**Kick-off memo: six-axis handling arm**

Our machine-tending and small-assembly customers need a floor-standing six-axis robot arm that loads parts through machine doors and sets them down in fixtures. We plan 300 arms a year. It is a middle-priced product: cost matters, but not ahead of service life.

**Work**
- Payload is 6 kg, with its centre up to 80 mm ahead of the tool face and 50 mm off the last axis.
- Reach is 920 mm from the vertical axis to the wrist centre.
- In short moves the first three axes must reach 180 degrees a second, and the wrist axes 250.
- The arm swings at least 150 degrees each way on its pedestal. From upright it leans at least 120 degrees forward and 90 back.

**Room and mass**
- The front 300 mm, measured back from the tool face, must enter a door opening 200 mm square.
- The arm weighs 50 kg at most, so that two people can set it with a small hoist.
- Nothing may hang outside between base and forearm that could catch on a fixture.

**What it meets**
- Our pedestals have a 250 mm square top plate with four M12 threads on a 170 mm square and two 8 mm dowels, 88 mm ahead of its middle and 62 mm to each side.
- Tools follow ISO 9409-1-40-4-M6. They need an eight-core line and two 4 mm air lines near the wrist.
- The control cabinet exists. It runs on 220 V single phase at 3 kVA, and its cable ends in a plug for a size 10B bulkhead housing.

**Safety and surroundings**
- The arm must hold its pose when the drives go off. One person must then be able to free any single axis from the arm itself.
- It works indoors at 5 to 40 °C, in dust and light oil mist.

Processes and suppliers are open.

## Design

**What the load asks of each axis**

The worst static case is the arm stretched level. The payload weighs 6 × 9.81 = 59 N. With its centre 80 mm ahead of the flange, I estimate 155 N m at the shoulder and 57 N m at the elbow, links included.

At the wrist, the load's centre lies 170 mm ahead of the wrist centre and 50 mm aside, so 177 mm away. That gives 59 × 0.177 = 10.4 N m, or about 11 with the wrist's own weight, on axes 4 and 5. Axis 6 sees 59 × 0.05 = 2.9 N m.

Axis 1 carries no weight, only inertia. I estimate 13 kg m² with the arm stretched and loaded.

**Links that add up to 920 mm**

The shoulder stands 400 mm up and 20 mm ahead of axis 1. The upper arm is 470 mm. The forearm is 430 mm, on a line 35 mm above the elbow axis. Stretched, this makes 20 + 470 + √(430² + 35²) = 921 mm. The tool face lies 90 mm beyond.

**Forked joints, with the cables beside the motors**

Cables outside the arm would be simplest, but they catch on fixtures. Inside, they must pass every joint but the last. One choice is a one-sided joint with a hollow reducer. The cables then take the centre, so each motor needs a belt. I choose forks at shoulder and elbow:

- The reducer sits in the near cheek.
- The motor drives it directly from inside the hub.
- A hollow trunnion runs in a bearing in the far cheek, and the cables pass it beside the motor.

At the elbow, the motor's rear end is 44 mm across in an 83 mm bore. That leaves 19.5 mm at the side for a bundle 16.4 mm deep.

Axes 1 and 4 turn about the cables, so here I do use hollow reducers and belts. At axis 1 the bundle is 13.4 × 21.9 mm, 26 mm across its corners, and passes a sleeve of 29 mm bore.

**A wrist that fits the door**

A motor in line with axis 5 would start at the reducer's seat, 47.5 mm from the middle, and run 96 mm outward. With 61.5 mm on the other side the wrist would be 205 mm wide, too wide for the door. So the motor lies across the forearm 123 mm behind the axis, and a 3M belt drives the reducer. The forearm is now 131 mm wide. Motor 6 sits inside the wrist body.

**Motors and reducers**

All six axes use bought servo motors with brakes and absolute encoders, and strain wave reducers whose crossed roller bearings carry the next link.

| Axis | Motor | Ratio | Needed, N m | Rated / peak, N m |
|---|---|---|---|---|
| 1 | 750 W | 101 | acceleration | 127 / 300 |
| 2 | 750 W | 120 | 155 | 178 / 330 |
| 3 | 400 W | 100 | 57 | 85 / 150 |
| 4 | 150 W | 81 | 11 | 13.5 / 40 |
| 5 | 100 W | 81 | 11 | 15 / 40 |
| 6 | 100 W | 50 | 2.9 | 5.4 / 18 |

The elbow's drive would be too weak for the shoulder, which takes the next size. On axis 1, 300 / 13 = 23 rad/s², so 180 degrees a second takes about 0.14 s.

Axis 4 has the least to spare among the wrist axes: (0.48 × 0.95 − 0.25 of seal drag) × 81 × 0.85 = 14 N m. Its motor loses 27 W. A thick aluminium mount passes 0.7 W/K to the housing and the motor's skin 0.2, so it runs 27 / 0.9 = 30 K above the elbow.

**Cast links, turned fits**

Milled from solid, the upper arm would start as a block of more than 50 kg. Dies for a dozen different castings are too dear for 300 arms a year. So base, turret, upper arm, elbow and forearm, with their cheeks and large covers, are sand cast in A356, with 1.5 degrees of draft and 2 mm of stock on machined faces.

At its waist the upper arm is a box about 98 × 150 mm with 4.5 mm walls. The peak 330 N m stresses it to about 5 MPa. Casting sets the wall, not strength.

Adapters, trunnions, collar and axis 1 plate are turned from 6061, and the wrist body is milled from it. Flat lids are laser-cut sheet. The cable guides are PA12 printed from powder, since their curved walls would need moulds.

**Stops that protect the cables**

At axis 1 a lug on the turret meets a steel block on the base. The block's free blade has a root of 21 × 7 mm in S355, which yields at 345 MPa in stock over 16 mm thick. It folds at 21 × 7² / 4 × 345 = 89 N m, which over a lever of about 20 mm is 4.4 kN; work hardening may take it to 9 kN. At 89 N m, taking the arm's 95 J means folding 95 / 89 = 1.07 rad, or 61 degrees; but the lug overlaps the blade by only 4 mm and would ride over it sooner. A crash test must show whether work hardening makes up for this; if not, the blade must be taller. A folded block is replaced.

Axes 2, 3 and 5 have rubber or polyurethane pads. Axes 4 and 6 have software limits only.

**Cables, air and earth**

At shoulder and elbow the bundle lies in a flat loop, 208 and 206 mm long, between a fixed tray and a horn that turns with the trunnion. It is tied at both ends. It bends to 30 mm or more, except in the last 25 degrees of leaning back, where it reaches 26. In axes 1 and 4 the lines twist, so they must be torsion-rated robot cable.

The tool's line ends in a socket on top of the forearm. The two air lines end in ports in its near side. Earth wires link connector plate, base, turret, upper arm, elbow, forearm and wrist.

**Freeing an axis by hand**

The brakes close when current fails. Seven rubber keys lie flush in a lid at the rear of the base, one for each brake and one to enable. By hand, a brake opens only while both its key and the enable key are held, and with the cabinet's key switch at release. The keys alone would not warn that a freed link can drop, so a printed aluminium notice, 21 mm wide and 110 mm high, is bonded to the lid beside them.

**Assembly and service**

1. Build the axis 1 drive on its plate, lower it into the base and fit the turret.
2. At each fork, fit the reducer, then bring in the link with its adapter, the motor and the trunnion from the far side.
3. Put the far cheek on loose. It centres itself on its bearing; then tighten it.
4. Fit axis 4, forearm and wrist, thread the cables at mid-travel, and close the covers.

Slots across the seams of axes 1 to 5 take a 4 mm key to set zero. Axis 6 has two pin holes. The axis 1 motor comes out through a hatch in the base's floor, so the arm must first be unbolted.

**Check against the brief**

- Payload: not shown. The rated torques cover it on estimated link masses, at the shoulder with only 15 % to spare (178 against 155 N m), but the motors' torque in closed links at 40 °C has to be worked out.
- Reach: met, 921 mm.
- Speed: to be tested. The shoulder needs 180 × 120 / 6 = 3,600 rpm, axes 4 and 5 need 3,375 and axis 1 needs 3,030, from motors rated at 3,000. The short-time speed must be agreed with their supplier.
- Swing and lean: met, 170 degrees each way, 135 forward and 100 back.
- Mass: about 40 kg by estimate; to be weighed.
- Door: met, 131 mm wide and 135 mm high with the tool socket. The tool's plug has the remaining 65 mm.
- Nothing outside to catch: met between base and forearm.
- Pedestal: met. The foot is 214 mm long and wide, with 13 mm holes on the 170 mm square and two 8 mm dowel holes at 88 and 62 mm, and the rear box overhangs the plate 8 mm above it.
- Tool face, tool line and air: met. The tool's line needs a second cable from the cabinet, to a round socket of its own on the base.
- Cabinet plug: the 10B housing fits. It must still be checked whether the plug's poles match ours (8, 12 and 36) and whether the cabinet can feed the second cable.
- Supply: to be tested. The motors' ratings add up to 2.25 kW at the shafts; the draw with losses is still to be set against the 3 kVA.
- Holding the pose: to be tested. Every motor has a brake; the shoulder's must hold 155 / 120 = 1.3 N m.
- Freeing an axis: missed. The keys are on the arm, but the cabinet must have 24 V, its key switch at release and no stop button pressed. In a full mains failure no axis can be freed. Before the design is released, the arm needs its own supply for the brakes, which works whatever the state of the cabinet and keeps the drives off meanwhile. Its cells and their charging have to be worked out, how it feeds the brake lines beside the amplifiers' outputs, and how it holds the drives off through the cabinet's stop chain. The model lacks this supply. A link that would drop must be propped first or, with someone caught and no time for that, held up by a second person, since it could sink on to whoever is beneath; the notice beside the keys says so. The brief allows one person only, so a way to let the link down slowly is needed too.
- Dust, oil mist and 5 to 40 °C: to be tested.
- Service life: not shown. The hours of reducers, belts and cables must be calculated for the buyer's cycle.
- Price: not costed.

**Weak spots still open**

- The pads take stall torque, not the energy of a full-speed run. The controller must brake first; pads for that energy must be sized before release.
- An overrun of axis 4 would twist the cables; it needs a trailing hard stop.
- The cable loops are wearing parts; a flexing test must set when they are changed.
- Four M6 screws hold the elbow's far cheek by friction, good for about 1.1 kN at its bearing. Axis 1's peak torque could put 300 / 0.143 = 2.1 kN there, so the reducer's own bearing must take about half. The shoulder's far cheek holds about 1.3 kN against 300 / 0.164 = 1.8 kN. Both joints need more screws or a fitted second dowel, then a test, and the cheeks must be recentred after a crash.
- The base may keep a small shrink void where the rear box joins the barrel, away from machined faces; the foundry must feed that corner.

design.py (build123d, millimetres) builds the pieces and their assembly, and ends with product, the parts list, where each made piece names the folder of its shop programs. Its other words: bodies: what moves as one, the first standing still; joins: how the copies of a body hold; joints: a tree, each at 0 in the pose drawn; couples: gears, screws, belts and cables; cables: drawn only; order: each copy with the way it comes from, and how far; show: about six seconds of the product at work; stands: false if it is held, hung or bolted down; mounted: what a wall, door or bench holds; yearly: how many are made in a year; spec: the ratings, loads, sizes and flows of such a product; drives: what moves each axis; tools: tool points with their payload; unit: two parts of one bought reducer or screw. Part 1 of 5:

FILE: design.py
"""Six-axis handling arm, 6 kg, 920 mm. The arm points to -x; the near side is -y."""

import math
from functools import cache
from typing import NamedTuple

from build123d import *


# ---------------------------------------------------------------- axes
OFFSET, SHOULDER_HEIGHT, ARM_LENGTH, ELBOW_RISE, FOREARM_LENGTH, WRIST_LENGTH = 20, 400, 470, 35, 430, 90
AT_BASE = Vector(0, 0, 0)
AT_SHOULDER = Vector(-OFFSET, 0, SHOULDER_HEIGHT)
AT_ELBOW = AT_SHOULDER + (0, 0, ARM_LENGTH)
AT_WRIST = AT_ELBOW + (-FOREARM_LENGTH, 0, ELBOW_RISE)

# ---------------------------------------------------------------- shop sizes
DRAFT, STOCK, LEAD, SEAM = 1.5, 2, 0.5, 0.5  # casting draft, machining stock, lead-in, gap at a cover's end
PLAY, SLIP, PRESS, TIGHT = 0.04, 0.02, 0.02, 0.009  # clearance of a pilot and of a dowel; interference of a seat, and of a small journal
WIDE_PLAY, FINE_PLAY = 0.12, 0.01  # clearance of the axis 1 plate in the base, and of the axis 5 reducer in the wrist body
PILOT_GRIP = 0.03  # interference of adapter and trunnion in a hub: their screws draw them in, and they centre anywhere in the bores' band of 0.04
SEAT_PLAY = 0.06  # round a support bearing's outer ring; with the bearing's C3 clearance it takes up its journal's run-out
FLOAT = 0.4  # end play of a support bearing's outer ring; the reducer alone locates each link along its axis
COVER_WALL, GASKET, GASKET_SHEET = 4, 1.2, 1.5  # a gasket as fitted, and its sheet: squeezed by a fifth
GASKET_BITE = (GASKET_SHEET - GASKET) / 2
PITCH = {2.5: 0.45, 3: 0.5, 4: 0.7, 5: 0.8, 6: 1, 8: 1.25, 12: 1, 16: 1.5}
CLEARANCE = {3: 3.4, 4: 4.5, 5: 5.5, 6: 6.6}
HEAD = {3: 5.5, 4: 7, 5: 8.5, 6: 10}
COUNTERBORE = {3: 6.5, 4: 8, 5: 10, 6: 11}
KEY = {3: 2.5, 4: 3, 5: 4, 6: 5}
KEYWAY = {19: (6, 2.8), 14: (5, 2.3)}  # DIN 6885: width, and depth in the hub
COUNTERSUNK = 2.24  # ISO 10642 head, in diameters


class Motor(NamedTuple):
    """An AC servo motor with brake and absolute encoder. Its face is z = 0 and its shaft points to +z."""
    frame: float
    pilot: float
    circle: float
    screw: int
    shaft: float
    reach: float
    flange: float
    stator: float
    brake: float
    brake_size: float
    encoder: float
    encoder_d: float
    socket: tuple  # the encoder's, across and out from the axis; the power socket mirrors it
    outlet: str  # where the sockets are: on the "brake", at the "rear" end, on the stator's "side", or on the encoder's "cap"

    @property
    def small(self):
        return self.frame == 40


class Gear(NamedTuple):
    """A strain wave reducer with its output bearing. Its seat is z = 0 and its output faces +z."""
    outer: float
    ring: float
    circle: float
    count: int
    out_d: float
    out_high: float
    out_circle: float
    out_count: int
    screw: int
    teeth_d: float
    bore: float
    shaft: float = 0  # of a hollow unit: its input shaft, how far that stands out, and the rear cover
    tail: float = 0
    cover_d: float = 0
    cover: float = 0
    out_screw: int = 0  # where it differs from the ring's

    @property
    def high(self):
        return self.ring + self.out_high

    @property
    def quill(self):
        """The outside of the keyed quill that takes a motor's shaft, runs in both covers and stands out into the adapter's seal."""
        return self.bore + 11 if self.bore in KEYWAY and not self.shaft else 0


class Pulley(NamedTuple):
    """An HTD pulley. Its teeth begin at z = 0, and the flange follows them."""
    pitch: float
    teeth: int
    wide: float
    flange_d: float
    long: float
    hub_d: float
    bore: float
    screw: int
    screw_at: float
    passage: float = 0  # the narrower bore round a cable sleeve, and where the shaft ends
    shaft_end: float = 0

    @property
    def tip_d(self):
        return self.pitch * self.teeth / math.pi - 2 * HTD[self.pitch][0]


class Loop(NamedTuple):
    """The room in which the harness follows a forked joint, in x and z from its axis: a tray on the far cheek, and a horn on the trunnion."""
    lean: float  # the way from the axis to the passage beside the motor, from +x toward +z
    out: float  # the passage's middle from the axis
    deep: float  # of the bundle, along the axis
    horn_d: float
    window: tuple  # where the bundle comes through the cheek, and its heading into the tray
    heading: float
    head_r: float  # the tray's round end
    flares: tuple  # how far its two sides run on from the throat, and the radius with which they then turn away; left, then right
    rim: tuple  # its other corners and their radii, from left to right
    ears: tuple

    @property
    def throat(self):
        return self.window[0] + DIVE * cos(self.heading), self.window[1] + DIVE * sin(self.heading)


class Fork(NamedTuple):
    """A forked joint along y: reducer in the near cheek, adapter and motor in the hub, trunnion in the far cheek."""
    gear: Gear
    motor: Motor
    gap: float
    seat: float
    adapter_d: float
    adapter_circle: float
    adapter_pilot: float
    adapter_front: float
    adapter_rim: float  # where the heads of its screws bear
    near_shoulder: float
    motor_face: float
    trunnion_d: float
    trunnion_circle: float
    trunnion_pilot: float
    far_shoulder: float
    passage: float
    bearing: tuple
    seal: tuple
    cord: float
    motor_turn: float
    loop: Loop

    @property
    def hub(self):
        return self.gap - 2

    @property
    def end(self):
        return self.gap + self.bearing[2]

    @property
    def cheek_face(self):
        return self.end + HORN - TRAY


# Bought drives: motors to the common frame sizes, reducers to the usual sizes of their class
MOTOR_750 = Motor(80, 70, 90, 5, 19, 35, 8, 68, 32, 56, 25, 56, (-9.5, 37), "brake")
MOTOR_750_REAR = MOTOR_750._replace(socket=(34, 14), outlet="rear")
MOTOR_400 = Motor(60, 50, 70, 4, 14, 30, 6, 56, 30, 44, 28, 44, (14, 37), "side")
MOTOR_100 = Motor(40, 30, 46, 4, 8, 18, 5, 48, 24, 36, 24, 32, (4, 19), "cap")
MOTOR_150 = MOTOR_100._replace(stator=60)
GEAR_1 = Gear(142, 28, 132, 12, 115, 20, 100, 16, 5, 80, 36, 45, 26, 100, 8)
GEAR_2 = Gear(142, 25, 132, 12, 110, 17, 100, 16, 5, 80, 19)
GEAR_3 = Gear(110, 22, 102, 12, 85, 12, 77, 16, 4, 63, 14)
GEAR_4 = Gear(80, 19, 74, 12, 65, 17, 54, 8, 3, 42, 19, 25, 20, 48, 6)
GEAR_5 = Gear(80, 15, 72, 8, 60, 5, 54, 12, 3, 42, 10)
GEAR_6 = Gear(62, 6, 55, 8, 34, 1, 23, 6, 3, 35, 8, cover_d=46, cover=18, out_screw=4)
QUILL_OUT, OUTPUT_6_PILOT = 5, (11, 2)
# Bought pulleys, bored and drilled to order. By pitch: pitch line offset, groove radius and depth, tip radius, flare of the flanks, belt's back
HTD = {3: (0.38, 0.95, 1.28, 0.3, 8, 1.2), 5: (0.57, 1.6, 2.2, 0.48, 6, 1.7)}
PULLEY_1 = Pulley(5, 36, 17, 62, 24, 56, GEAR_1.shaft, 3, 12, 35, 16)
PULLEY_750 = Pulley(5, 36, 17, 62, 24, 40, MOTOR_750.shaft, 5, 8.5)
PULLEY_4 = Pulley(3, 36, 7.5, 37, 24, 42, GEAR_4.shaft, 3, 19.5, 19, 11.5)
PULLEY_100 = Pulley(3, 36, 7.5, 37, 9, 37, MOTOR_100.shaft, 3, 4)
PULLEY_FLANGE, SHAFT_1_SCREWS, PULLEY_RECESS = 1.5, (40.5, 6), 47.5  # the axis 1 pulley is bolted to the hollow shaft's end: circle and count, and the room for the heads
CLAMP_SLIT, CLAMP_SCREW = 1, (16.5, 4.5)  # the axis 4 pulley has a slit hub: its screw's distance from the axis, and the head's from the slit
BELT_1, BELT_4, BELT_5 = (310, 15), (180, 6), (354, 6)  # pitch length and width
# Each loop bends in one plane only, and never twists: 208 long at the shoulder and 206 at the elbow
BUNDLE, DIVE, FLARE, FLARE_ANGLE = 13.4, 18.6, 24, 100  # the bundle's width; its radius where it leaves the loop's plane; the horn's two flares
TRAY, HORN, GUIDE_WALL, HORN_SCREWS = 1.5, 3.5, 1.6, (-90, -35, 35, 90)  # the floors of tray and horn lie flush
TIE, TIE_AT, TIE_SEAT, TRUNNION_LIP = (3.6, 1), 2.6, (6.5, 20), (7.5, 6)  # band and thickness; its place past a throat; the tongue under it; the lip that carries a horn
SHOULDER_LOOP = Loop(112.5, 37, 21.9, 106, (22.8, -128.5), 5, 58, ((19, 20), (40, 42)),
                     ((59.5, -77, 20), (-8, -70, 20), (-40, -38, 0), (43, 37, 0), (73, 6, 30), (81.5, -45, 60)), ((47, -103), (66, -137), (-40, -56)))
ELBOW_LOOP = Loop(165, 32.5, 16.4, 96, (27, -179.6), 90, 52, ((15, 28), (15, 28)),
                  ((-23, -112, 40), (-45, -45, 60), (-50, -8, 0), (50, 8, 0), (66, -60, 60), (66, -108, 40)), ((8, -148), (46, -148), (61.5, -18)))
SHOULDER = Fork(GEAR_2, MOTOR_750_REAR, 72, -98, 161, 151, 138, -62, -62, -53, -44, 145, 129, 116, 60, 92, (100, 125, 13), (GEAR_2.quill, 40, 5), 2, 22.5, SHOULDER_LOOP)
ELBOW = Fork(GEAR_3, MOTOR_400, 62, -86, 125, 118, 106, -57, -54, -49, -42, 119, 107, 96, 51, 83, (90, 115, 13), (GEAR_3.quill, 35, 5), 1.5, 0, ELBOW_LOOP)
WRIST_BEARING, INPUT_BEARING, ROLL_SEAL = (35, 47, 7), (8, 16, 5), (GEAR_4.out_d, GEAR_4.outer, 7)
INPUT_SEAL, NOSE_SEAL, WRIST_CORD, FACE_RING = (GEAR_5.bore, 19, 3), (12, 19, 3), 1.5, 44  # shaft seals of axes 5 and 6; their O-rings' cord, and the bore of those on faces
GROOVE_WIDE, FACE_GROOVE = {1.5: 2, 2: 2.65}, 1.15  # an O-ring's groove by its cord, and the depth of one in a face
PILOT_DEEP, TRUNNION_SCREWS = 3, 8

# ---------------------------------------------------------------- skins
# A row: its place along the link, low and high edge, near and far half width, low and high corner radius, crown and belly in degrees.
BOX_ROW = (40, 8, 194, 78, 78, 14, 14, 3, 14)
TURRET_ROWS = (
    (222, -116, 116, 116, 116, 114, 114, 30, 30), (236, -113, 117, 114, 114, 102, 112, 28, 28), (248, -102, 116, 111, 111, 70, 104, 22, 24),
    (259, -88, 108, 108, 108, 46, 84, 16, 20), (271, -79, 90, 107, 107, 34, 50, 12, 17), (290, -76, 85, 108, 108, 30, 34, 12, 15),
    (312, -80, 85, 113, 113, 28, 26, 13, 12), (330, -88, 85, 116, 116, 24, 18, 14, 9), (348, -101, 84, 117, 117, 18, 14, 15, 6),
    (372, -113, 82, 118, 118, 14, 13, 16, 4), (400, -117, 77, 118, 118, 13, 13, 16, 3))
ARM_ROWS = (
    (0, -87, 87, 70, 70, 3, 3, 2.5, 0.5), (20, -85, 86, 70, 70, 3, 3, 2.5, 0.5), (42, -77, 82, 70, 70, 3, 4, 2.5, 0.5),
    (64, -65, 79, 70, 70, 5, 6, 2.5, 0.5), (94, -50, 77, 70, 70, 8, 8, 2.5, 0.5), (125, -37, 76, 70, 70, 9, 9, 2.5, 0.5),
    (160, -28, 75, 71, 71, 9, 9, 2.5, 0.5), (205, -23, 75, 74, 76, 9, 9, 2.5, 0.5), (250, -23, 77, 80, 89, 9, 9, 2.5, 0.5),
    (300, -27, 80, 89, 102, 9, 9, 2.5, 0.5), (343, -34, 82, 95, 102, 9, 9, 2.5, 0.5), (375, -43, 82, 98, 102, 9, 9, 2.5, 0.5),
    (405, -53, 81, 99, 102, 9, 9, 2.5, 0.5), (435, -63, 78, 99, 102, 9, 9, 2.5, 0.5), (455, -69, 75, 99, 102, 9, 9, 2.5, 0.5),
    (470, -70, 72, 99, 102, 9, 9, 2.5, 0.5))
ELBOW_ROWS = (
    (-165, -20, 90, 55, 55, 54, 54, 28, 28), (-140, -21, 95, 56, 56, 50, 46, 24, 22), (-110, -22, 100, 57, 57, 44, 36, 18, 14),
    (-86, -25, 102, 57, 57, 36, 33, 14, 8), (-66, -33, 103, 57, 57, 26, 32, 12, 5), (-45, -42, 103, 57, 57, 18, 32, 11, 4),
    (-15, -48, 103, 57, 57, 14, 32, 11, 4), (8, -48, 102, 57, 57, 14, 32, 11, 4), (30, -42, 95, 57, 57, 14, 30, 11, 4),
    (50, -30, 82, 56, 56, 16, 28, 11, 4), (65, -14, 63, 51, 51, 18, 25, 11, 4), (73, 2, 44, 39, 39, 15, 17, 11, 4), (75, 13, 31, 25, 25, 7, 7, 11, 4))
FOREARM_ROWS = (
    (0, -45, 45, 61, 69, 11, 11, 4, 1), (40, -49, 49, 61, 69, 13, 13, 5, 1), (95, -57, 57, 61, 69, 21, 21, 8, 2), (130, -57, 57, 61, 69, 25, 25, 9, 3),
    (165, -56, 56, 60, 67, 30, 30, 12, 6), (215, -55, 55, 56, 58, 43, 43, 21, 17), (254, -54, 54, 54, 54, 53, 53, 28, 28))

# ---------------------------------------------------------------- base
BASE_R, BASE_TOP, BASE_WALL, BASE_FLOOR = 107, 205, 6, 12
FOOT, FOOT_CORNER, FOOT_HIGH, FOOT_STEP, FOOT_STEP_D, FOOT_STEP_AT = 100, 16, 21, 15, 77, (100, 106)  # each step leaves a flat of 25 round its bolt, for an ISO 7089 washer
FOOT_BOLTS, FOOT_BOLT_D, FOOT_DOWEL = 85, 13, (88, 62)  # M12 floor bolts and 8 mm dowels
HATCH_D, HATCH_CIRCLE, HATCH_COVER_D, HATCH_THICK, HATCH_SEAT = 180, 190, 201, 3, 4.5  # the way to the axis 1 motor and belt
BOX_END, BOX_FLANGE, BOX_RIM, BOX_BLEND = 174, 10, 15, 4
BOX_MID = (BOX_ROW[1] + BOX_ROW[2]) / 2
PLATE_THICK, LID_THICK = 5, 2
PLATE_IN, PLATE_OUT = BOX_END + GASKET, BOX_END + GASKET + PLATE_THICK
PLATE_SCREWS = [(s * y, BOX_MID + t * z) for y, z in ((50, 84), (65, 52)) for s in (-1, 1) for t in (-1, 1)]
CONNECTOR_AT, CONNECTOR_HOLES, CONNECTOR_CUTOUT = (-20, 89), (32, 83), (36, 66)  # 10B bulkhead housing
AIR_INLETS, AIR_INLET_D, AIR_INLET_LONG = [(-52, 76), (-52, 96)], 8, 10
BASE_SOCKET, BASE_SOCKET_D, BASE_SOCKET_LONG = (-52, 53), 12, 6  # the tool's line starts here
EARTH_STUD, BOARD_PLUGS = (-37, 162), (-55, 55)
BOARD_AT, BOARD_SIZE, BOARD_HOLES, BOARD_THICK, STANDOFF = (33, BOX_MID), (42, 128, 3), (34, 120), 2, 22
SERVICE_WINDOW, SERVICE_LID, CELL_AT = (38, 108, 4), (54, 146, 5), (10.3, 27)
SERVICE_SCREWS = [(x, y) for x in (-22.5, 22.5) for y in (-68.5, 0, 68.5)]
BUTTON_X, BUTTON_FIRST, BUTTON_PITCH, ENABLE_AT, BUTTON_HOLE, LAMP_AT, LAMP_HOLE = -14.5, -43, 14, 47, 9, (-6, 37), 3
SWITCH_HIGH, SWITCH_GAP, KEY_D, STEM_D = 5.1, 0.4, 8, (7, 5.5)
BUTTONS = [*((BUTTON_X, BUTTON_FIRST + BUTTON_PITCH * k) for k in range(6)), (BUTTON_X, ENABLE_AT)]  # one key a brake, and the enable key
NOTICE, NOTICE_AT = (21, 110, 0.5), (7.5, 0)  # it warns of a dropping link, on the service lid between the keys and the screws
STOP_X, STOP_SEAT, STOP_SIZE, STOP_SHOULDER, STOP_HIGH, STOP_CAP = 133, 196, (21, 54), 21, 15, (21, 14, 2)
# The stop's blade stands free between two slits. It folds at 4.5 to 9 kN and takes the arm's 95 J, with the turret's lug under half its yield stress
STOP_POST, STOP_FOOT, STOP_SLIT, STOP_ROOT = (18, 7, 1.5), 8, 9.5, 3
STOP_SCREWS, STOP_DOWELS = 20, [(-6.5, -10), (6.5, 10)]
DECK_D, DECK_TOP, DECK_PILOT, DECK_BOTTOM, DECK_CIRCLE, BASE_RING, SEAT_1 = 210, 215, 180, 190, 194, 193, 202
MOTOR_1_AT, MOUNT_1_THICK, BELT_1_LOW = Vector(65, 0, 143), 5, 160
MOUNT_1_POSTS, SPACER_D, GUIDE_1, GUIDE_1_MOUTH = [(x, y) for x in (0, 55) for y in (-56, 56)], 12, 36, 22
SLEEVE_1, SLEEVE_4 = (33, 29, 48, 2, 97), (18, 16, 45, 1.5, 74)  # tube, bore, flange, its thickness, length
MOUTH, MOUTH_R, MOUTH_LONG = (15.4, 22), 3, 4  # the bell mouth on the axis 4 sleeve: bore and outside, its radius, and its length on and past the sleeve
SLOT_TRAVEL = 4
BASE_CLIP, FOREARM_CLIP, WRIST_CLIP = (26, 13, 12, 2.5, 5, 21), (12, 12, 12, 4, 5, 15), (15, 2.2, 6, 8, 3, 13.5)  # cable clips, which press on their lines: inside width and height, band, foot, screw, and its distance from the middle
BASE_CLIP_AT = (36, -77)
ZERO_SLOT = (8, 4, 2)  # length, width and depth. At an axis's zero a 4 mm key lies in the slots on both sides of its seam
ZERO_1, ZERO_2, ZERO_3, ZERO_5, ZERO_LONG = 117.5, 83, 64.5, 42, 5  # the slots' floors from their axes

# ---------------------------------------------------------------- turret
SKIRT_R, SKIRT_IN, SKIRT_LOW, SKIRT_HIGH, TURRET_WALL = 120, 109, 207, 224, 5.5
LUG, LUG_ROOT = (-131, 12.5, 222, 232), ((-116.5, 8), (-104, 32))  # tip, half width, underside, top; where its sides flare and with what radius, and where they run out
SHIELD = ((115, 520), (115, SHOULDER_HEIGHT), (112, 290))  # the cheeks' flat faces, as half width and height
LID_SEAT, LEDGE, CUP_R, CUP_BORE, CUP_FLOOR = 283, 246, 63, 112, 259
SLOT_FLOOR, SEAT_EDGE = LID_SEAT + STOCK, -69  # the fork's floor as cast; it is faced up to this edge by the near cheek
OUTPUT_1 = SEAT_1 + GEAR_1.high
TURRET_LID, TURRET_LID_FRONT, TURRET_LID_THICK, TURRET_LID_CIRCLE, TURRET_WINDOW = (132, 135, 12), -64, 3, 124, (0, 271, 32, 20)
LID_SCREWS = [(-59, -17), (-59, 17), (TURRET_LID_CIRCLE / 2, 0), (0, -TURRET_LID_CIRCLE / 2), (-22, 60), (22, 60)]  # between the four that carry the stops
RIB_RELIEF = 12  # the hub's ribs are cored out where floor and cheek meet, so that no three walls join there
SLOT_SLOPE = 32  # ahead of the lid the slot's floor falls away, and leaves the pads their stroke
SHOULDER_BOLTS, SHOULDER_DOWEL = [(x, z) for x in (-32, 32) for z in (257, 274)], (-49, 266)
SHOULDER_COVER_SCREWS = [(-20, 473), (-83, 437), (43, 437), (-80, 359), (-50, 300), (59, 260)]
SWELL_TOP, SWELL_CORNERS = 117.5, ((-24, -147, 14), (90, -147, 10), (90, -45, 80), (74, 69, 75), (-93, 69, 66))  # the far cover's swelling over the harness's loop, from axis 2
OVAL, OVAL_THICK, OVAL_SCREWS = (52, 22), 2.5, 30
TURRET_OVAL, ARM_OVAL = Vector(2, -115, 241), Vector(6, -100, ARM_LENGTH)
BUFFER_D, BUFFER_HIGH, BUFFER_WEB = 16, 20, 3
SHOULDER_PAD, SHOULDER_PAD_HIGH, SHOULDER_PAD_SLOPE = (26, 38), 13, 20  # its top lies parallel to the arm at the forward stop
TURRET_EARTH = Vector(-40, SHOULDER.cheek_face, 285)

# ---------------------------------------------------------------- upper arm, from axis 2
ARM_WALL, CROTCH, CROTCH_R, ARM_PAD = 4.5, 336, 12, 262
ARM_WINDOW = (27, 296, 34, 46)
FEED_WAYS, ARM_FEED, ELBOW_FEED = (30, 150), (160, 15), (121, 13)  # ribs inside both hubs feed the near flange from the risers on the far one: their angles, circle and thickness
ARM_BOLTS, ARM_DOWEL = [(x, z) for x in (-3, 57) for z in (288, 320)], (-3, 304)
ARM_COVER_SCREWS = [(-42, 515), (44, 515), (-61.5, 464), (63, 468), (-18, 340), (69, 340), (-11, 274), (65, 274)]
ARM_EARTH, CROTCH_WALL, SEAT_RELIEF = Vector(52, ELBOW.cheek_face, 274), 6, 30
DOWN_PAD, DOWN_SEAT, DOWN_SLOPE = (22, 40, 12), Vector(-31, 0, CROTCH), 62  # the pad under the elbow, and the foot and slope of the ridge that backs it
UP_PAD, UP_PAD_AT = (20, 18, 25), (64, 52)  # the pad that the elbow's lug meets

# ---------------------------------------------------------------- elbow, from axis 3
ELBOW_WALL, ELBOW_R, ELBOW_FRONT, ELBOW_SPLIT, ELBOW_COVER_START = 4.5, 67, -162, 75, -128
ELBOW_ROOM_END = 61  # the core ends here, so that its rim keeps the wall under the sloping tail
ELBOW_COVER_SCREWS = [(x, s * y) for x, y in ((-120, 44), (-40, 48), (40, 24)) for s in (-1, 1)]
ELBOW_BOSSES, ELBOW_BOSS_D, ELBOW_BOSS_TOP = (-66, -6), 15, 111
ELBOW_LUG, ELBOW_LUG_LONG, ELBOW_LUG_WIDE, ELBOW_LUG_SLOPE = Vector(-89, 43, 93), 24, 12, 11.5  # it stands up through a notch in the cover's far rim
SEAT_4, BULKHEAD, COLLAR_LONG, COLLAR_D, COLLAR_CIRCLE = -145, 9, 16, (108, 110), 95
OUTPUT_4 = SEAT_4 - GEAR_4.high
MOTOR_4_AT, BELT_4_REAR, SHELF, SHELF_WIDE = Vector(-104, 10, ELBOW_RISE + 34.6), -113.5, 5, 56
BELT_4_TURN = math.degrees(math.atan2(MOTOR_4_AT.Z - ELBOW_RISE, MOTOR_4_AT.Y))  # the line of the pulleys' centres
MOUNT_4_FRONT, MOUNT_4_LEG, MOUNT_4_TOE, MOUNT_4_FOOT = -111, -80, -68, 8  # along x: the face that slides on the shelf's rib, the ends of leg and foot
MOUNT_4_Y, MOUNT_4_Z, MOUNT_4_CLIP = (-30, -12, 15, 34), (48, 92), 16  # the near edges of foot, plate and leg, and their far edge; the plate's bottom, top and cut corner
MOUNT_4_SCREWS, MOUNT_4_TRAVEL, SHELF_RIB = [(x, -22) for x in (-103, -89, -75)], 6, (7, 6)
ELBOW_EARTH = Vector(-60, -22, SHELF)

# ---------------------------------------------------------------- forearm, from the wrist centre
FOREARM_END = FOREARM_LENGTH + ELBOW_FRONT - COLLAR_LONG - 1
FOREARM_WALL, ROOT, ROOT_WALL, ROOT_WINDOW, ROLL_FLANGE, ROLL_BORE = 4, 92, 7, 57, 240, 40
NEAR_SPLIT, CHEEK_END, FAR_SPLIT, BELT_COVER_END, TINE = -36, 220, 54, 174, 33
CHEEK_SCREWS = [(ROOT + 5, 46, -48), (156, 45, -44), (213, 36, -40)]  # place, height above and below the axis, seat
CHEEK_DOWELS = [(172, -44)]
BELT_COVER_SCREWS = [(-29, 0), (48, -40), (48, 40), (106, -43), (106, 43), (168, -30), (168, 30)]
ROOT_PLATE, ROOT_THICK, ROOT_SCREWS = (65, 86, 6), 3, [(y, z) for y in (-16, 16) for z in (-36, 36)]
WRIST_STOP, WRIST_PAD_FACE, WRIST_PAD_BASE, WRIST_PAD_WIDE = 122, (60, 75), (15, 43), 24  # where the nose meets a pad; the pad's face along the nose, and its base on the root plate
SEAL_BOSS, FOREARM_CLIP_AT, FOREARM_EARTH = (26, 3.5), (166, -15), (164, 15)
CAP_D, CAP_BOSS, CAP_BORE, CAP_CIRCLE, CAP_SEAT, CAP_FLANGE, CAP_HIGH, CAP_HOLES = 66, 45, 44, 56, -57, 1.5, 4, (-10, 10.5)
TUNNEL = (-52, -44.5, -40.5)  # under the cap, over the bearing, and over the inner wall
AIR_PORTS, AIR_PORT_D, AIR_PORT_SEAT = [(57, -10), (57, 10)], 12, -60
AIR_PORT_WALL, AIR_BUSH = 4, (8, 9, 1.5)  # the bush's thread, length and head
TOOL_SOCKET_X, TOOL_SOCKET_SEAT, TOOL_BOSS_D, SMALL_BOSS = 150, 61, 30, (225, 12, 58)
SMALL_BOSS_RIB = 43  # the underside of the rib that feeds the small boss from the rear flange
SEAT_5, MOTOR_5_AT, BELT_5_LOW = 47.5, Vector(123, 45.5, 0), 54.6
MOUNT_5, MOUNT_THICK, MOUNT_5_SLOTS = (58, 68, 6), 4, (40, 56)
OUTPUT_5, FAR_WALL = SEAT_5 - GEAR_5.high, MOTOR_5_AT.Y - 8

# ---------------------------------------------------------------- wrist, from its centre
WRIST_NEAR, WRIST_FAR, WRIST_FLOOR, WRIST_LID = -31, 31.5, 20.5, 4
WRIST_FRONT, WRIST_HIGH, WRIST_TAIL, WRIST_TAIL_HIGH = -31, 40, 61, 27
WRIST_ROOM_R, WRIST_ROOM_FRONT, WRIST_ROOM_TAIL, WRIST_PASSAGE = 32.5, -26, 19.5, 28
WRIST_LID_SCREWS, WRIST_DOWELS = [(x, s * z) for x, z in ((-22, 30), (22, 30), (48, 23.5)) for s in (-1, 1)], [(0, -36), (0, 36)]
ZERO_LUG, ZERO_LUG_FOOT, ZERO_LUG_THICK = (5, 44.5), (28, 33.8), 6.5  # it carries the zero slot out to the forearm's: half width and height, at its top and in the rim
WRIST_CLIP_AT, WRIST_EARTH = (21, -12.5), (52, 7)
NOSE_D, NOSE_BACK, NOSE_FRONT, NOSE_GROOVES, NOSE_DOWEL, MOTOR_WINDOW = 62, -45, -70, (8, 14), 26, (42, 5.5)
FLANGE_D, FLANGE_SPIGOT, FLANGE_RECESS, FLANGE_CIRCLE = 63, (50, 3), (25, 6), 40  # ISO 9409-1-40-4-M6
FLANGE_THICK = WRIST_LENGTH + NOSE_FRONT - GEAR_6.high


# ================================================================ features
WAYS = {"+X": (1, 0, 0), "-X": (-1, 0, 0), "+Y": (0, 1, 0), "-Y": (0, -1, 0), "+Z": (0, 0, 1), "-Z": (0, 0, -1)}
CUT, KEEP = Mode.SUBTRACT, Mode.INTERSECT


def sin(angle):
    return math.sin(math.radians(angle))


def cos(angle):
    return math.cos(math.radians(angle))


def tan(angle):
    return math.tan(math.radians(angle))


def facing(way, at=(0, 0, 0), turn=0):
    """The plane at a place that looks along one of the six ways."""
    x = Vector(0, 1, 0) if way[1] == "X" else Vector(1, 0, 0)
    return Plane(at, x_dir=x.rotate(Axis((0, 0, 0), WAYS[way]), turn), z_dir=WAYS[way])


def ring(way, centre, circle, count, start=None):
    """Places on a bolt circle; unless a start is given they straddle the centre lines."""
    plane, start = facing(way, centre), 180 / count if start is None else start
    return [plane.from_local_coords((circle / 2 * cos(start + 360 * k / count), circle / 2 * sin(start + 360 * k / count))) for k in range(count)]


def on(way, level, spots):
    """Places on a level across one of the axes."""
    k = "XYZ".index(way[1])
    return [Vector(*spot[:k], level, *spot[k:]) for spot in spots]


def corners(size, centre=(0, 0)):
    return [(centre[0] + s * size[0] / 2, centre[1] + t * size[1] / 2) for s in (-1, 1) for t in (-1, 1)]


class Holes(NamedTuple):
    """Like holes whose mouths look along way. A blind tapped or reamed hole is drilled a little deeper."""
    name: str
    way: str
    spots: list
    d: float
    depth: float
    kind: str = "drill"
    through: bool = True
    sink: tuple = ()  # a counterbore's diameter, depth and run-in above the mouth, or a countersink's diameter

    @property
    def drill_d(self):
        return {"tap": self.d - PITCH.get(self.d, 0), "ream": round(self.d) - 0.2}.get(self.kind, self.d)

    @property
    def drill_depth(self):
        return self.depth + (0 if self.through else {"tap": 2 * PITCH.get(self.d, 0), "ream": 1}.get(self.kind, 0))


class Cut(NamedTuple):
    """A machined face, pocket or bore that is open along way: its floor's centre, a diameter or (width, length, corner), and its height."""
    name: str
    way: str
    at: tuple
    size: object
    high: float
    fit: bool = False
    island: tuple = ()  # what stays standing in it: a size, and how far off its centre


def face_groove(way, at):
    """The groove of an O-ring in a face."""
    middle, wide = FACE_RING + WRIST_CORD, GROOVE_WIDE[WRIST_CORD]
    return Cut("seal groove", way, Vector(at) - Vector(WAYS[way]) * FACE_GROOVE, middle + wide, FACE_GROOVE, island=(middle - wide, (0, 0)))


def zero_slot(way, seam, out, floor, long=ZERO_LONG):
    """A notch in a rim, open to the seam: seam is the axis's place on the rim's face, and out the way from there to the notch."""
    reach, wide = ZERO_SLOT[:2]
    size = (reach, wide) if abs(facing(way).x_dir.dot(Vector(WAYS[out]))) > 0.5 else (wide, reach)
    return Cut("zero slot", way, Vector(seam) + Vector(WAYS[out]) * (floor + reach / 2) - Vector(WAYS[way]) * long, (*size, 1.9), long + 2)


def tapped(name, way, spots, d, depth, through=False):
    return Holes(name, way, spots, d, depth, "tap", through)


def reamed(name, way, spots, d, depth, through=False):
    return Holes(name, way, spots, d, depth, "ream", through)


def cleared(name, way, spots, d, depth, sunk=0, run_in=0):
    """Clearance holes for screws of size d, counterbored where sunk or run_in is given."""
    return Holes(name, way, spots, CLEARANCE[d], depth, sink=(COUNTERBORE[d], sunk, run_in) if sunk or run_in else ())


def countersunk(name, way, spots, d, depth):
    return Holes(name, way, spots, CLEARANCE[d], depth, sink=(COUNTERSUNK * d,))


def spun(profile):
    """The solid that a half section of (diameter, height) points sweeps about z."""
    return Solid.revolve(Face(Wire.make_polygon([(d / 2, 0, z) for d, z in profile])), 360, Axis.Z)


def turn(profile, way="+Z", at=(0, 0, 0), mode=Mode.ADD):
    add(facing(way, at) * spun(profile), mode=mode)


def post(way, places, d, high, mode=Mode.ADD, draft=0):
    """Round bosses or holes that rise from places along way; with draft they narrow as they rise."""
    shape = spun([(0, 0), (d, 0), (d - 2 * high * math.tan(math.radians(draft)), high), (0, high)])
    add([facing(way, at) * shape for at in places], mode=mode)


def block(x, y, z, mode=Mode.ADD):
    add(Solid.make_box(x[1] - x[0], y[1] - y[0], z[1] - z[0], Plane((x[0], y[0], z[0]))), mode=mode)


def rounded(size):
    """A circle, or a rectangle with round corners, as a face about the origin."""
    with BuildSketch(mode=Mode.PRIVATE) as sketch:
        RectangleRounded(*size) if isinstance(size, tuple) else Circle(size / 2)
    return sketch.sketch.face()


def pad(way, at, size, high, mode=Mode.ADD, draft=0):
    """A rounded rectangle extruded along way."""
    extrude(facing(way, at) * rounded(size), high, dir=WAYS[way], taper=draft, mode=mode)


def prism(way, level, points, high, radius=0, mode=Mode.ADD):
    """A polygon on a level, with round corners, extruded along way."""
    face = Face(Wire.make_polygon(on(way, level, points)))
    extrude(face.fillet_2d(radius, face.vertices()) if radius else face, high, dir=WAYS[way], mode=mode)


def contour(corners):
    """A face in the x-y plane through corners of (x, y, radius)."""
    with BuildSketch(mode=Mode.PRIVATE) as sketch:
        Polygon(*[(x, y) for x, y, _ in corners], align=None)
        for x, y, radius in corners:
            if radius:
                fillet(sketch.vertices().sort_by_distance((x, y))[0], radius)
    return sketch.sketch.face()


def hole_shape(holes):
    d, bottom = holes.d, -holes.drill_depth
    if len(holes.sink) == 3:
        mouth = [(0, holes.sink[2]), (holes.sink[0], holes.sink[2]), (holes.sink[0], -holes.sink[1]), (d, -holes.sink[1])]
    else:
        mouth = [(0, 0), (holes.sink[0], 0), (d, (d - holes.sink[0]) / 2)] if holes.sink else [(0, 0), (d, 0)]
    if holes.through:
        return spun([*mouth, (d, bottom), (0, bottom)])
    pilot = [(holes.drill_d, -holes.depth), (holes.drill_d, bottom)] if holes.kind != "drill" else []
    return spun([*mouth, (d, -holes.depth), *pilot, (0, bottom - holes.drill_d / 2 * math.tan(math.radians(20)))])


def cut_shape(cut):
    if cut.fit:
        return spun([(0, 0), (cut.size, 0), (cut.size, cut.high - LEAD), (cut.size + 2 * LEAD, cut.high), (0, cut.high)])
    floor = rounded(cut.size)
    return Solid.extrude((floor - Pos(*cut.island[1]) * rounded(cut.island[0])).face() if cut.island else floor, (0, 0, cut.high))


def machine(features):
    """Takes faces, pockets, bores and holes out of the part in hand."""
    for feature in features:
        if isinstance(feature, Cut):
            add(facing(feature.way, feature.at) * cut_shape(feature), mode=CUT)
        else:
            add([facing(feature.way, at, 17) * hole_shape(feature) for at in feature.spots], mode=CUT)


def broken(profile, *at, size=LEAD):
    """A half section with a 45 degree lead-in at the points with these numbers."""
    out = []
    for k, point in enumerate(profile):
        for other in (profile[k - 1], profile[(k + 1) % len(profile)]) if k in at else (point,):
            share = size / math.hypot((other[0] - point[0]) / 2, other[1] - point[1]) if k in at else 0
            out.append((point[0] + share * (other[0] - point[0]), point[1] + share * (other[1] - point[1])))
    return out


def tube(inner, outer, low, high):
    return [(inner, low), (outer, low), (outer, high), (inner, high)]


# ================================================================ lofted skins
def arc(p, a, q, b):
    """An arc from p to q that leaves at the heading a and arrives at the heading b."""
    pull = math.dist(p, q) / 3 / math.cos(math.radians(b - a) / 4) ** 2
    return [p, (p[0] + pull * cos(a), p[1] + pull * sin(a)), (q[0] - pull * cos(b), q[1] - pull * sin(b)), q]


def corner(high, wide, r, crown, belly):
    """Where a corner of radius r meets the crowned end and the bellied side of a section, from the section's middle."""
    a, b, c, d = sin(crown) - sin(DRAFT), 1 - cos(belly), cos(DRAFT) - cos(crown), sin(belly)
    u, v = wide - r * (cos(belly) - sin(crown)), high - r * (cos(crown) - sin(belly))
    end, side = (u * d - b * v) / (a * d - b * c), (a * v - c * u) / (a * d - b * c)
    return (end * a, high - end * c), (wide - side * b, side * d)


def section(row, along):
    """The closed outline of one row. Its halves lean in from y = 0, where the moulds part."""
    at, low, high, near, far, r_low, r_high, crown, belly = row
    mid, half, edges = (low + high) / 2, (high - low) / 2, []
    for way, wide in ((-1, near), (1, far)):
        (p, q), (t, s) = (corner(half, wide, r, crown, belly) for r in (r_high, r_low))
        knots = [((0, half), -DRAFT), (p, -crown), (q, belly - 90), ((s[0], -s[1]), -90 - belly), ((t[0], -t[1]), crown - 180), ((0, -half), DRAFT - 180)]
        for start, end in zip(knots, knots[1:]):
            edges.append(Edge.make_bezier(*[(at, way * y, mid + h) if along == "x" else (mid + h, way * y, at) for y, h in arc(*start, *end)]))
    return Wire(edges)


def faired(rows, wall=0):
    """Rows at even steps on a fair curve through the given ones; with a wall, the rows of the room inside."""
    steps = [math.hypot(b[0] - a[0], max(abs(v - u) for u, v in zip(a[1:5], b[1:5]))) for a, b in zip(rows, rows[1:])]
    rates = [[(v - u) / h for u, v in zip(a, b)] for a, b, h in zip(rows, rows[1:], steps)]
    slopes = [rates[0], *([2 * p * q / (p + q) if p * q > 0 else 0 for p, q in zip(a, b)] for a, b in zip(rates, rates[1:])), rates[-1]]
    out, count = [], min(max(round(sum(steps) / 11), 12), 30)
    for i in range(count):
        s, k = i * sum(steps) / (count - 1), 0
        while k < len(steps) - 1 and s > steps[k]:
            s, k = s - steps[k], k + 1
        t, h = s / steps[k], steps[k]
        out.append([(1 + 2 * t) * (1 - t) ** 2 * a + t * (1 - t) ** 2 * h * p + t * t * (3 - 2 * t) * b + t * t * (t - 1) * h * q for a, b, p, q in zip(rows[k], rows[k + 1], slopes[k], slopes[k + 1])])
    out = [out[0], *([(u + 6 * v + w) / 8 for u, v, w in zip(*three)] for three in zip(out, out[1:], out[2:])), out[-1]]
    inner = []
    for k, row in enumerate(out):
        a, b = out[max(k - 1, 0)], out[min(k + 1, count - 1)]
        thick = [wall * (min(math.hypot(1, (b[i] - a[i]) / (b[0] - a[0])), 2.5) if 0 < k < count - 1 else 1) for i in range(1, 5)]
        low, high, near, far = row[1] + thick[0], row[2] - thick[1], row[3] - thick[2], row[4] - thick[3]
        inner.append((row[0], low, high, near, far, *(min(max(r - max(thick), min(r, 3)), near, far, (high - low) / 2) for r in row[5:7]), *row[7:]))
    return inner


def barrel(row, along, way):
    """Half a turn of a row's outline about y: the round end of a link at a joint."""
    mid = (row[1] + row[2]) / 2
    centre, across = (Vector(row[0], 0, mid), Vector(0, 0, 1)) if along == "x" else (Vector(mid, 0, row[0]), Vector(1, 0, 0))
    half = Face(section(row, along)).split(Plane(centre, z_dir=across))
    return Solid.revolve(half, 180, Axis(centre, (0, way if along == "x" else -way, 0)))


@cache
def body(rows, along, wall=0, start=False, end=False):
    """A smooth solid through rows along x or z, with a barrel at its start or end."""
    rows = faired(rows, wall)
    solid = Solid.make_loft([section(row, along) for row in rows])
    ends = [barrel(row, along, way) for row, way, wanted in ((rows[0], -1, start), (rows[-1], 1, end)) if wanted]
    return solid.fuse(*ends) if ends else solid


def outline(row, inset=0):
    """The face of a row across x, drawn in by inset."""
    at, low, high, near, far, r_low, r_high, crown, belly = row
    return Face(section((at, low + inset, high - inset, near - inset, far - inset, max(r_low - inset, 6), max(r_high - inset, 6), crown, belly), "x"))


def turret_skin(wall=0):
    with BuildPart() as skin:
        add(body(TURRET_ROWS, "z", wall, end=True))
        for side in (-1, 1):
            face = [(side * (y - wall), z) for y, z in SHIELD]
            prism("+X", -150, [*face, (side * 140, face[-1][1]), (side * 140, face[0][1])], 300, mode=CUT)
    return skin.part


def arm_skin(wall=0):
    return body(ARM_ROWS, "z", wall, start=True, end=True)


def elbow_skin(wall=0):
    return body(ELBOW_ROWS if not wall else ELBOW_ROWS[:-2], "x", wall)


def forearm_skin(wall=0):
    return body(FOREARM_ROWS, "x", wall, start=True)


def oval_boss(at, high):
    """The cast seat of an oval plate."""
    plane = facing("-Y", at)
    add(Solid.make_loft([Wire([Edge.make_ellipse(OVAL[0] / 2 + grow, OVAL[1] / 2 + grow, plane.offset(level))]) for level, grow in ((-high, 0.5 + high / 8), (STOCK, 0.5))]))


def oval_spots(at):
    return [at + (s * OVAL_SCREWS / 2, 0, 0) for s in (-1, 1)]


def cheek_seat(j, centre, deep):
    """The reducer's seat in a near cheek."""
    at = Vector(centre) + (0, j.seat, 0)
    return [Cut("reducer seat", "+Y", at, j.gear.outer, -j.gap - j.seat, True),
            tapped("reducer screws", "+Y", ring("+Y", at, j.gear.circle, j.gear.count), j.gear.screw, deep)]


def hub_seats(j, flange):
    """The seats of adapter and trunnion in a hub, whose two flanges are this thick."""
    near, far, size = (0, j.near_shoulder, 0), (0, j.far_shoulder, 0), j.gear.screw
    return [Cut("adapter recess", "-Y", near, j.adapter_d + 1, j.hub + j.near_shoulder + 1),
            Cut("adapter pilot", "-Y", (0, j.near_shoulder + flange + 1, 0), j.adapter_pilot, flange + 1, True),
            tapped("adapter screws", "-Y", ring("-Y", near, j.adapter_circle, j.gear.count), size, flange, True),
            Cut("trunnion recess", "+Y", far, j.trunnion_d + 1, j.hub - j.far_shoulder + 1),
            Cut("trunnion pilot", "+Y", (0, j.far_shoulder - flange - 1, 0), j.trunnion_pilot, flange + 1, True),
            tapped("trunnion screws", "+Y", ring("+Y", far, j.trunnion_circle, TRUNNION_SCREWS), size, flange, True)]


def hub_cores(j, flange, outer, feed):
    """Leaves a hub's two flanges and the ribs between them standing in its room, and cores their bores and recesses."""
    post("-Y", [(0, j.near_shoulder + flange, 0)], outer, 60, CUT)
    post("+Y", [(0, j.far_shoulder - flange, 0)], outer, 60, CUT)
    circle, thick = feed
    for angle in FEED_WAYS:
        with BuildSketch(facing("+Y", (0, j.near_shoulder, 0), angle)) as rib:
            SlotCenterPoint((circle / 2 + thick / 2, 0), (circle / 2, 0), thick)
        extrude(rib.sketch, j.far_shoulder - j.near_shoulder, mode=CUT)
    for way, pilot, recess, shoulder in (("-Y", j.adapter_pilot, j.adapter_d, -j.near_shoulder), ("+Y", j.trunnion_pilot, j.trunnion_d, j.far_shoulder)):
        bore, mouth = pilot - 2 * STOCK, recess - 2 * STOCK - 4
        turn([(0, shoulder - flange - 1), (bore, shoulder - flange - 1), (bore, shoulder + STOCK), (mouth, shoulder + STOCK), (mouth, j.hub + 3), (0, j.hub + 3)], way)


# ================================================================ base
BASE_CUTS = [
    Cut("mounting face", "-Z", (0, 0, 0), (240, 240, 10), 7),
    Holes("floor bolts", "-Z", on("-Z", 0, corners((2 * FOOT_BOLTS,) * 2)), FOOT_BOLT_D, FOOT_STEP),
    reamed("floor dowels", "-Z", on("-Z", 0, [(-FOOT_DOWEL[0], s * FOOT_DOWEL[1]) for s in (-1, 1)]), 8, 10),
    Cut("hatch recess", "-Z", (0, 0, HATCH_SEAT), HATCH_COVER_D + 1, HATCH_SEAT),
    tapped("hatch screws", "-Z", ring("-Z", (0, 0, HATCH_SEAT), HATCH_CIRCLE, 8), 3, BASE_FLOOR - HATCH_SEAT, True),
    Cut("top face", "+Z", (0, 0, BASE_TOP), 244, 7),
    zero_slot("+Z", (0, 0, BASE_TOP), "+Y", ZERO_1),
    Cut("plate pilot", "+Z", (0, 0, BASE_RING - 1), DECK_PILOT, BASE_TOP - BASE_RING + 1, True),
    tapped("plate screws", "+Z", ring("+Z", (0, 0, BASE_TOP), DECK_CIRCLE, 8), 6, BASE_TOP - BASE_RING, True),
    reamed("plate dowel", "+Z", [Vector(-DECK_CIRCLE / 2, 0, BASE_TOP)], 5 - PRESS, 7),
    Cut("stop seat", "+Z", (STOP_X, 0, STOP_SEAT), (34, 66, 11), 4),
    tapped("stop screws", "+Z", on("+Z", STOP_SEAT, [(STOP_X, s * STOP_SCREWS) for s in (-1, 1)]), 6, 14, True),
    reamed("stop dowels", "+Z", on("+Z", STOP_SEAT, [(STOP_X + x, y) for x, y in STOP_DOWELS]), 5 - PRESS, 8.5),
    tapped("earth stud", "+Z", [Vector(STOP_X, 0, STOP_SEAT)], 4, 14, True),
    Cut("rear face", "+X", (BOX_END, 0, BOX_MID), (180, 210, 10), 7),
    tapped("connector plate screws", "+X", on("+X", BOX_END, PLATE_SCREWS), 4, BOX_FLANGE, True)]
FOOT_STEPS = on("+Z", FOOT_STEP, corners([2 * at for at in FOOT_STEP_AT]))
FOOT_STEP_HIGH = 5


def base_outside():
    with BuildPart() as part:
        post("+Z", [(0, 0, -4)], 2 * BASE_R, BASE_TOP + 9)
        extrude(outline(BOX_ROW), BOX_END + 5 - BOX_ROW[0], dir=(1, 0, 0))
        fillet([e for e in part.edges() if e.center().X > 50 and abs(math.hypot((e @ 0.3).X, (e @ 0.3).Y) - BASE_R) < 0.01
                and 1 < (e @ 0.5).Z < BASE_TOP and abs((e @ 0).Y) + abs((e @ 1).Y) > 1], BOX_BLEND)
        pad("+Y", (0, BASE_R - 4, BASE_TOP - 4), (16, 14, 3), SKIRT_R - BASE_R + 3.5, draft=DRAFT)
        with BuildPart() as foot:
            pad("+Z", (0, 0, -5), (2 * FOOT + 6, 2 * FOOT, FOOT_CORNER), FOOT_HIGH + 6)
            prism("+X", -120, [(-110, -6), (110, -6), (110, FOOT_HIGH - 3), (0, FOOT_HIGH), (-110, FOOT_HIGH - 3)], 240, mode=KEEP)
            prism("+Z", -6, [(s * x, y) for s in (-1, 1) for x, y in ((FOOT - 0.5, 110 * s), (FOOT + 2.5, 0), (FOOT - 0.5, -110 * s))], 40, mode=KEEP)
        with BuildPart() as seat:
            prism("+Z", STOP_SEAT - 5, [(STOP_X + s * x, y) for s in (-1, 1) for x, y in ((11.5, 27 * s), (12.5, 0), (11.5, -27 * s))], 7.5)
            prism("+X", 100, [(-27, 180), (27, 180), (27, STOP_SEAT + 1.5), (0, STOP_SEAT + 2.2), (-27, STOP_SEAT + 1.5)], 60, mode=KEEP)
    return part.part


def base_room():
    with BuildPart() as room:
        inner = 2 * (BASE_R - BASE_WALL)
        turn([(0, -8), (HATCH_D, -8), (HATCH_D, BASE_FLOOR), (inner - 4, BASE_FLOOR), (inner, BASE_FLOOR + 3), (inner, BASE_RING), (DECK_PILOT - 2 * STOCK, BASE_RING),
              (DECK_PILOT - 2 * STOCK, BASE_TOP + 8), (0, BASE_TOP + 8)])
        extrude(outline(BOX_ROW, BASE_WALL), BOX_END - BOX_FLANGE - BOX_ROW[0], dir=(1, 0, 0))
        extrude(outline(BOX_ROW, BOX_RIM), BOX_END + 8 - BOX_ROW[0], dir=(1, 0, 0))
        pad("+Z", (STOP_X, 0, STOP_SEAT - 14), (24, 58, 8), 12, CUT)
    return room.part

def make_base():
    with BuildPart() as part:
        add(base_outside())
        add(base_room(), mode=CUT)
        post("+Z", FOOT_STEPS, FOOT_STEP_D, FOOT_STEP_HIGH, CUT)
        machine(BASE_CUTS)
    return part.part


HATCH_CUTS = [countersunk("screws", "+Z", ring("+Z", (0, 0, HATCH_THICK), HATCH_CIRCLE, 8), 3, HATCH_THICK)]


def make_hatch_cover():
    with BuildPart() as part:
        with BuildSketch():
            Circle(HATCH_COVER_D / 2)
        extrude(amount=HATCH_THICK)
        machine(HATCH_CUTS)
    return part.part


def make_hatch_gasket():
    with BuildPart() as part:
        with BuildSketch():
            Circle(HATCH_COVER_D / 2 - 0.5)
            Circle(HATCH_D / 2, mode=CUT)
            round_holes([(spot.X, spot.Y) for spot in HATCH_CUTS[0].spots], CLEARANCE[3])
        extrude(amount=GASKET_SHEET)
    return part.part


DECK_PROFILE = broken([(GEAR_1.cover_d + 1, DECK_BOTTOM), (DECK_PILOT - WIDE_PLAY, DECK_BOTTOM), (DECK_PILOT - WIDE_PLAY, BASE_TOP), (DECK_D, BASE_TOP), (DECK_D, DECK_TOP),
                       (GEAR_1.outer, DECK_TOP), (GEAR_1.outer, SEAT_1), (GEAR_1.cover_d + 1, SEAT_1)], 1, 4, 5, 7)
DECK_CUTS = [
    cleared("base screws", "+Z", ring("+Z", (0, 0, DECK_TOP), DECK_CIRCLE, 8), 6, DECK_TOP - BASE_TOP, 6),
    reamed("dowel", "+Z", [Vector(-DECK_CIRCLE / 2, 0, DECK_TOP)], 5 + SLIP, DECK_TOP - BASE_TOP, True),
    tapped("reducer screws", "+Z", ring("+Z", (0, 0, SEAT_1), GEAR_1.circle, GEAR_1.count), 5, SEAT_1 - DECK_BOTTOM, True),
    tapped("motor posts", "-Z", on("-Z", DECK_BOTTOM, MOUNT_1_POSTS[:2]), 5, SEAT_1 - DECK_BOTTOM, True),
    tapped("motor posts", "-Z", on("-Z", DECK_BOTTOM, MOUNT_1_POSTS[2:]), 5, 13)]


def turned(profile, features=(), grooves=()):
    """A turned piece with its grooves and holes."""
    with BuildPart() as part:
        with BuildSketch(Plane.XZ):
            Polygon(*[(d / 2, z) for d, z in profile], align=None)
        revolve(axis=Axis.Z)
        for groove in grooves:
            turn(groove, mode=CUT)
        machine(features)
    return part.part


def make_axis_1_plate():
    return turned(DECK_PROFILE, DECK_CUTS)


def motor_spots(m, centre=(0, 0, 0), way="+Z"):
    """The screws of a motor: four, or two across the corners of the smallest frame."""
    return ring(way, centre, m.circle, 4)[::2 if m.small else 1]


def slots(spots, d, angle=0):
    with Locations(*spots):
        SlotCenterToCenter(SLOT_TRAVEL, CLEARANCE[d], rotation=angle, mode=CUT)


MOUNT_1_CUTS = [tapped("motor screws", "+Z", motor_spots(MOTOR_750, (MOTOR_1_AT.X, 0, MOUNT_1_THICK)), 5, MOUNT_1_THICK, True),
                tapped("clip screw", "+Z", on("+Z", MOUNT_1_THICK, [BASE_CLIP_AT]), 5, MOUNT_1_THICK, True)]


def make_axis_1_mount():
    """Its guide hole is open to the front, so that it comes off the harness and out through the hatch with the motor."""
    with BuildPart() as part:
        with BuildSketch() as sketch:
            half = [(-28, 22), (-12, 66), (66, 66), (MOTOR_1_AT.X + 42, 38)]
            near, ear = [(x, -y) for x, y in half], [(BASE_CLIP_AT[0] + side * 8, BASE_CLIP_AT[1] - 8) for side in (-1, 1)]
            Polygon(*near[:2], *ear, *near[2:], *half[::-1], align=None)
            fillet(sketch.vertices(), 6)
            Circle(GUIDE_1 / 2, mode=CUT)
            Rectangle(GUIDE_1, GUIDE_1_MOUTH, align=(Align.MAX, Align.CENTER), mode=CUT)
            with Locations((MOTOR_1_AT.X, 0)):
                Circle(MOTOR_750.pilot / 2 + 0.15, mode=CUT)
            slots(MOUNT_1_POSTS, 5)
        extrude(amount=MOUNT_1_THICK)
        machine(MOUNT_1_CUTS)
    return part.part


SPACER_LONG = DECK_BOTTOM - MOTOR_1_AT.Z - MOUNT_1_THICK
SPACER_PROFILE = broken(tube(CLEARANCE[5], SPACER_D, 0, SPACER_LONG), 1, 2)


def make_spacer():
    return turned(SPACER_PROFILE)


def sleeve_profile(size):
    """A cable sleeve that hangs from its flange, with both ends of its bore broken."""
    d, bore, flange, thick, long = size
    return broken(broken([(bore, -long), (d, -long), (d, 0), (flange - 0.2, 0), (flange - 0.2, thick), (bore, thick)], 5), 0, 1, size=0.15 * (d - bore))


def make_axis_1_sleeve():
    return turned(sleeve_profile(SLEEVE_1))


def make_axis_4_sleeve():
    return turned(sleeve_profile(SLEEVE_4))


def mouth_section():
    """Half of the bell mouth, in radius and height from the sleeve's end. Its lip reaches a little further in than the sleeve's bore."""
    (bore, outer), seat = MOUTH, SLEEVE_4[0] - 2 * PRESS
    points = broken([(seat, -MOUTH_LONG), (outer, -MOUTH_LONG), (outer, MOUTH_LONG), (bore, MOUTH_LONG), (bore, 0), (seat, 0)], 0, 4, size=0.3)
    return contour([(d / 2, z, MOUTH_R * ((d, z) == (bore, MOUTH_LONG))) for d, z in points])


def make_bell_mouth():
    with BuildPart() as part:
        with BuildSketch(Plane.XZ):
            add(mouth_section())
        revolve(axis=Axis.Z)
    return part.part


STOP_CUTS = [cleared("screws", "+Z", on("+Z", STOP_SHOULDER, [(0, s * STOP_SCREWS) for s in (-1, 1)]), 6, STOP_SHOULDER, 6.5),
             reamed("dowels", "-Z", on("-Z", 0, STOP_DOWELS), 5 + SLIP, STOP_FOOT + STOP_ROOT, True)]


def stop_outline():
    """The stop block from behind: its foot, the blade, and the two ends that take the screws."""
    blade, end = STOP_POST[1] / 2, STOP_SIZE[1] / 2
    half = [(end, 0, 0), (end, STOP_SHOULDER, 1), (blade + STOP_SLIT, STOP_SHOULDER, 1), (blade + STOP_SLIT, STOP_FOOT, STOP_ROOT), (blade, STOP_FOOT, STOP_ROOT), (blade, STOP_SHOULDER + STOP_HIGH, 0)]
    return facing("+X", (-STOP_SIZE[0] / 2, 0, 0)) * contour([*half, *((-y, z, r) for y, z, r in half[::-1])])


def make_stop_block():
    with BuildPart() as part:
        extrude(stop_outline(), STOP_SIZE[0], dir=WAYS["+X"])
        pad("+Z", (0, 0, STOP_SHOULDER), (STOP_SIZE[0] + 4, STOP_POST[1] + 4, 1), STOP_HIGH, CUT)
        pad("+Z", (0, 0, STOP_SHOULDER), STOP_POST, STOP_HIGH)
        machine(STOP_CUTS)
    return part.part


def make_stop_cap():
    with BuildPart() as part:
        with BuildSketch():
            RectangleRounded(*STOP_CAP)
            RectangleRounded(*STOP_POST, mode=CUT)
        extrude(amount=STOP_HIGH)
    return part.part


def box_face(inset):
    """The rear box's outline in the plane of the connector plate: x across, y up."""
    return facing("+X", (BOX_ROW[0], 0, 0)).to_local_coords(outline(BOX_ROW, inset))


def round_holes(spots, d):
    with Locations(*spots):
        Circle(d / 2, mode=CUT)


SERVICE_SPOTS = [(BOARD_AT[0] + x, BOARD_AT[1] + y) for x, y in SERVICE_SCREWS]
CONNECTOR_PLATE_CUTS = [
    tapped("connector screws", "+Z", on("+Z", PLATE_THICK, corners(CONNECTOR_HOLES, CONNECTOR_AT)), 4, PLATE_THICK, True),
    tapped("base socket", "+Z", on("+Z", PLATE_THICK, [BASE_SOCKET]), BASE_SOCKET_D, PLATE_THICK, True),
    tapped("lid screws", "+Z", on("+Z", PLATE_THICK, SERVICE_SPOTS), 3, PLATE_THICK, True),
    tapped("earth stud", "+Z", on("+Z", PLATE_THICK, [EARTH_STUD]), 4, PLATE_THICK, True),
    cleared("screws", "+Z", on("+Z", PLATE_THICK, PLATE_SCREWS), 4, PLATE_THICK),
    Holes("standoffs", "+Z", on("+Z", PLATE_THICK, corners(BOARD_HOLES, BOARD_AT)), 4.2, PLATE_THICK)]


def make_connector_plate():
    with BuildPart() as part:
        with BuildSketch():
            add(box_face(1))
            round_holes(AIR_INLETS, AIR_INLET_D + 0.4)
            with Locations(CONNECTOR_AT):
                RectangleRounded(*CONNECTOR_CUTOUT, 2, mode=CUT)
            with Locations(BOARD_AT):
                RectangleRounded(*SERVICE_WINDOW, mode=CUT)
        extrude(amount=PLATE_THICK)
        machine(CONNECTOR_PLATE_CUTS)
    return part.part


def make_rear_gasket():
    with BuildPart() as part:
        with BuildSketch():
            add(box_face(1))
            add(box_face(BOX_RIM), mode=CUT)
            round_holes(PLATE_SCREWS, CLEARANCE[4])
        extrude(amount=GASKET_SHEET)
    return part.part


def service_sheet(thick):
    with BuildSketch() as sketch:
        RectangleRounded(*SERVICE_LID)
        round_holes(SERVICE_SCREWS, CLEARANCE[3])
    return Solid.extrude(sketch.sketch.face(), (0, 0, thick))


def make_service_lid():
    with BuildPart() as part:
        add(service_sheet(LID_THICK))
        post("+Z", on("+Z", 0, BUTTONS), BUTTON_HOLE, LID_THICK, CUT)
        post("+Z", on("+Z", 0, [LAMP_AT]), LAMP_HOLE, LID_THICK, CUT)
    return part.part


def make_keymat():
    """One unbroken sheet seals the service window. Its keys lie flush in the lid, and their stems press 2.6 N switches. A brake opens only while its key and the enable key are both held."""
    key, stem = GASKET_BITE + GASKET + LID_THICK, STANDOFF - SWITCH_HIGH - SWITCH_GAP - GASKET_BITE
    with BuildPart() as part:
        add(service_sheet(GASKET_SHEET))
        for spot in on("+Z", 0, BUTTONS):
            turn(broken([(0, -stem), (STEM_D[1], -stem), (STEM_D[0], 0), (KEY_D, 0), (KEY_D, key), (0, key)], 1, 4), at=spot)
    return part.part


def make_board():
    with BuildPart() as part:
        with BuildSketch():
            RectangleRounded(*BOARD_SIZE)
            round_holes(corners(BOARD_HOLES), 3.2)
            round_holes([(CELL_AT[0] + side * 6, CELL_AT[1] - along) for side, along in ((1, 2.75), (-1, 49.23))], 2.6)  # pegs of the AA holder, Keystone 2460
        extrude(amount=BOARD_THICK)
    return part.part


# ================================================================ turret
STOP_SPOTS, RIM_SPOTS = ring("+Z", (0, 0, LID_SEAT), TURRET_LID_CIRCLE, 4), on("+Z", LID_SEAT, LID_SCREWS)
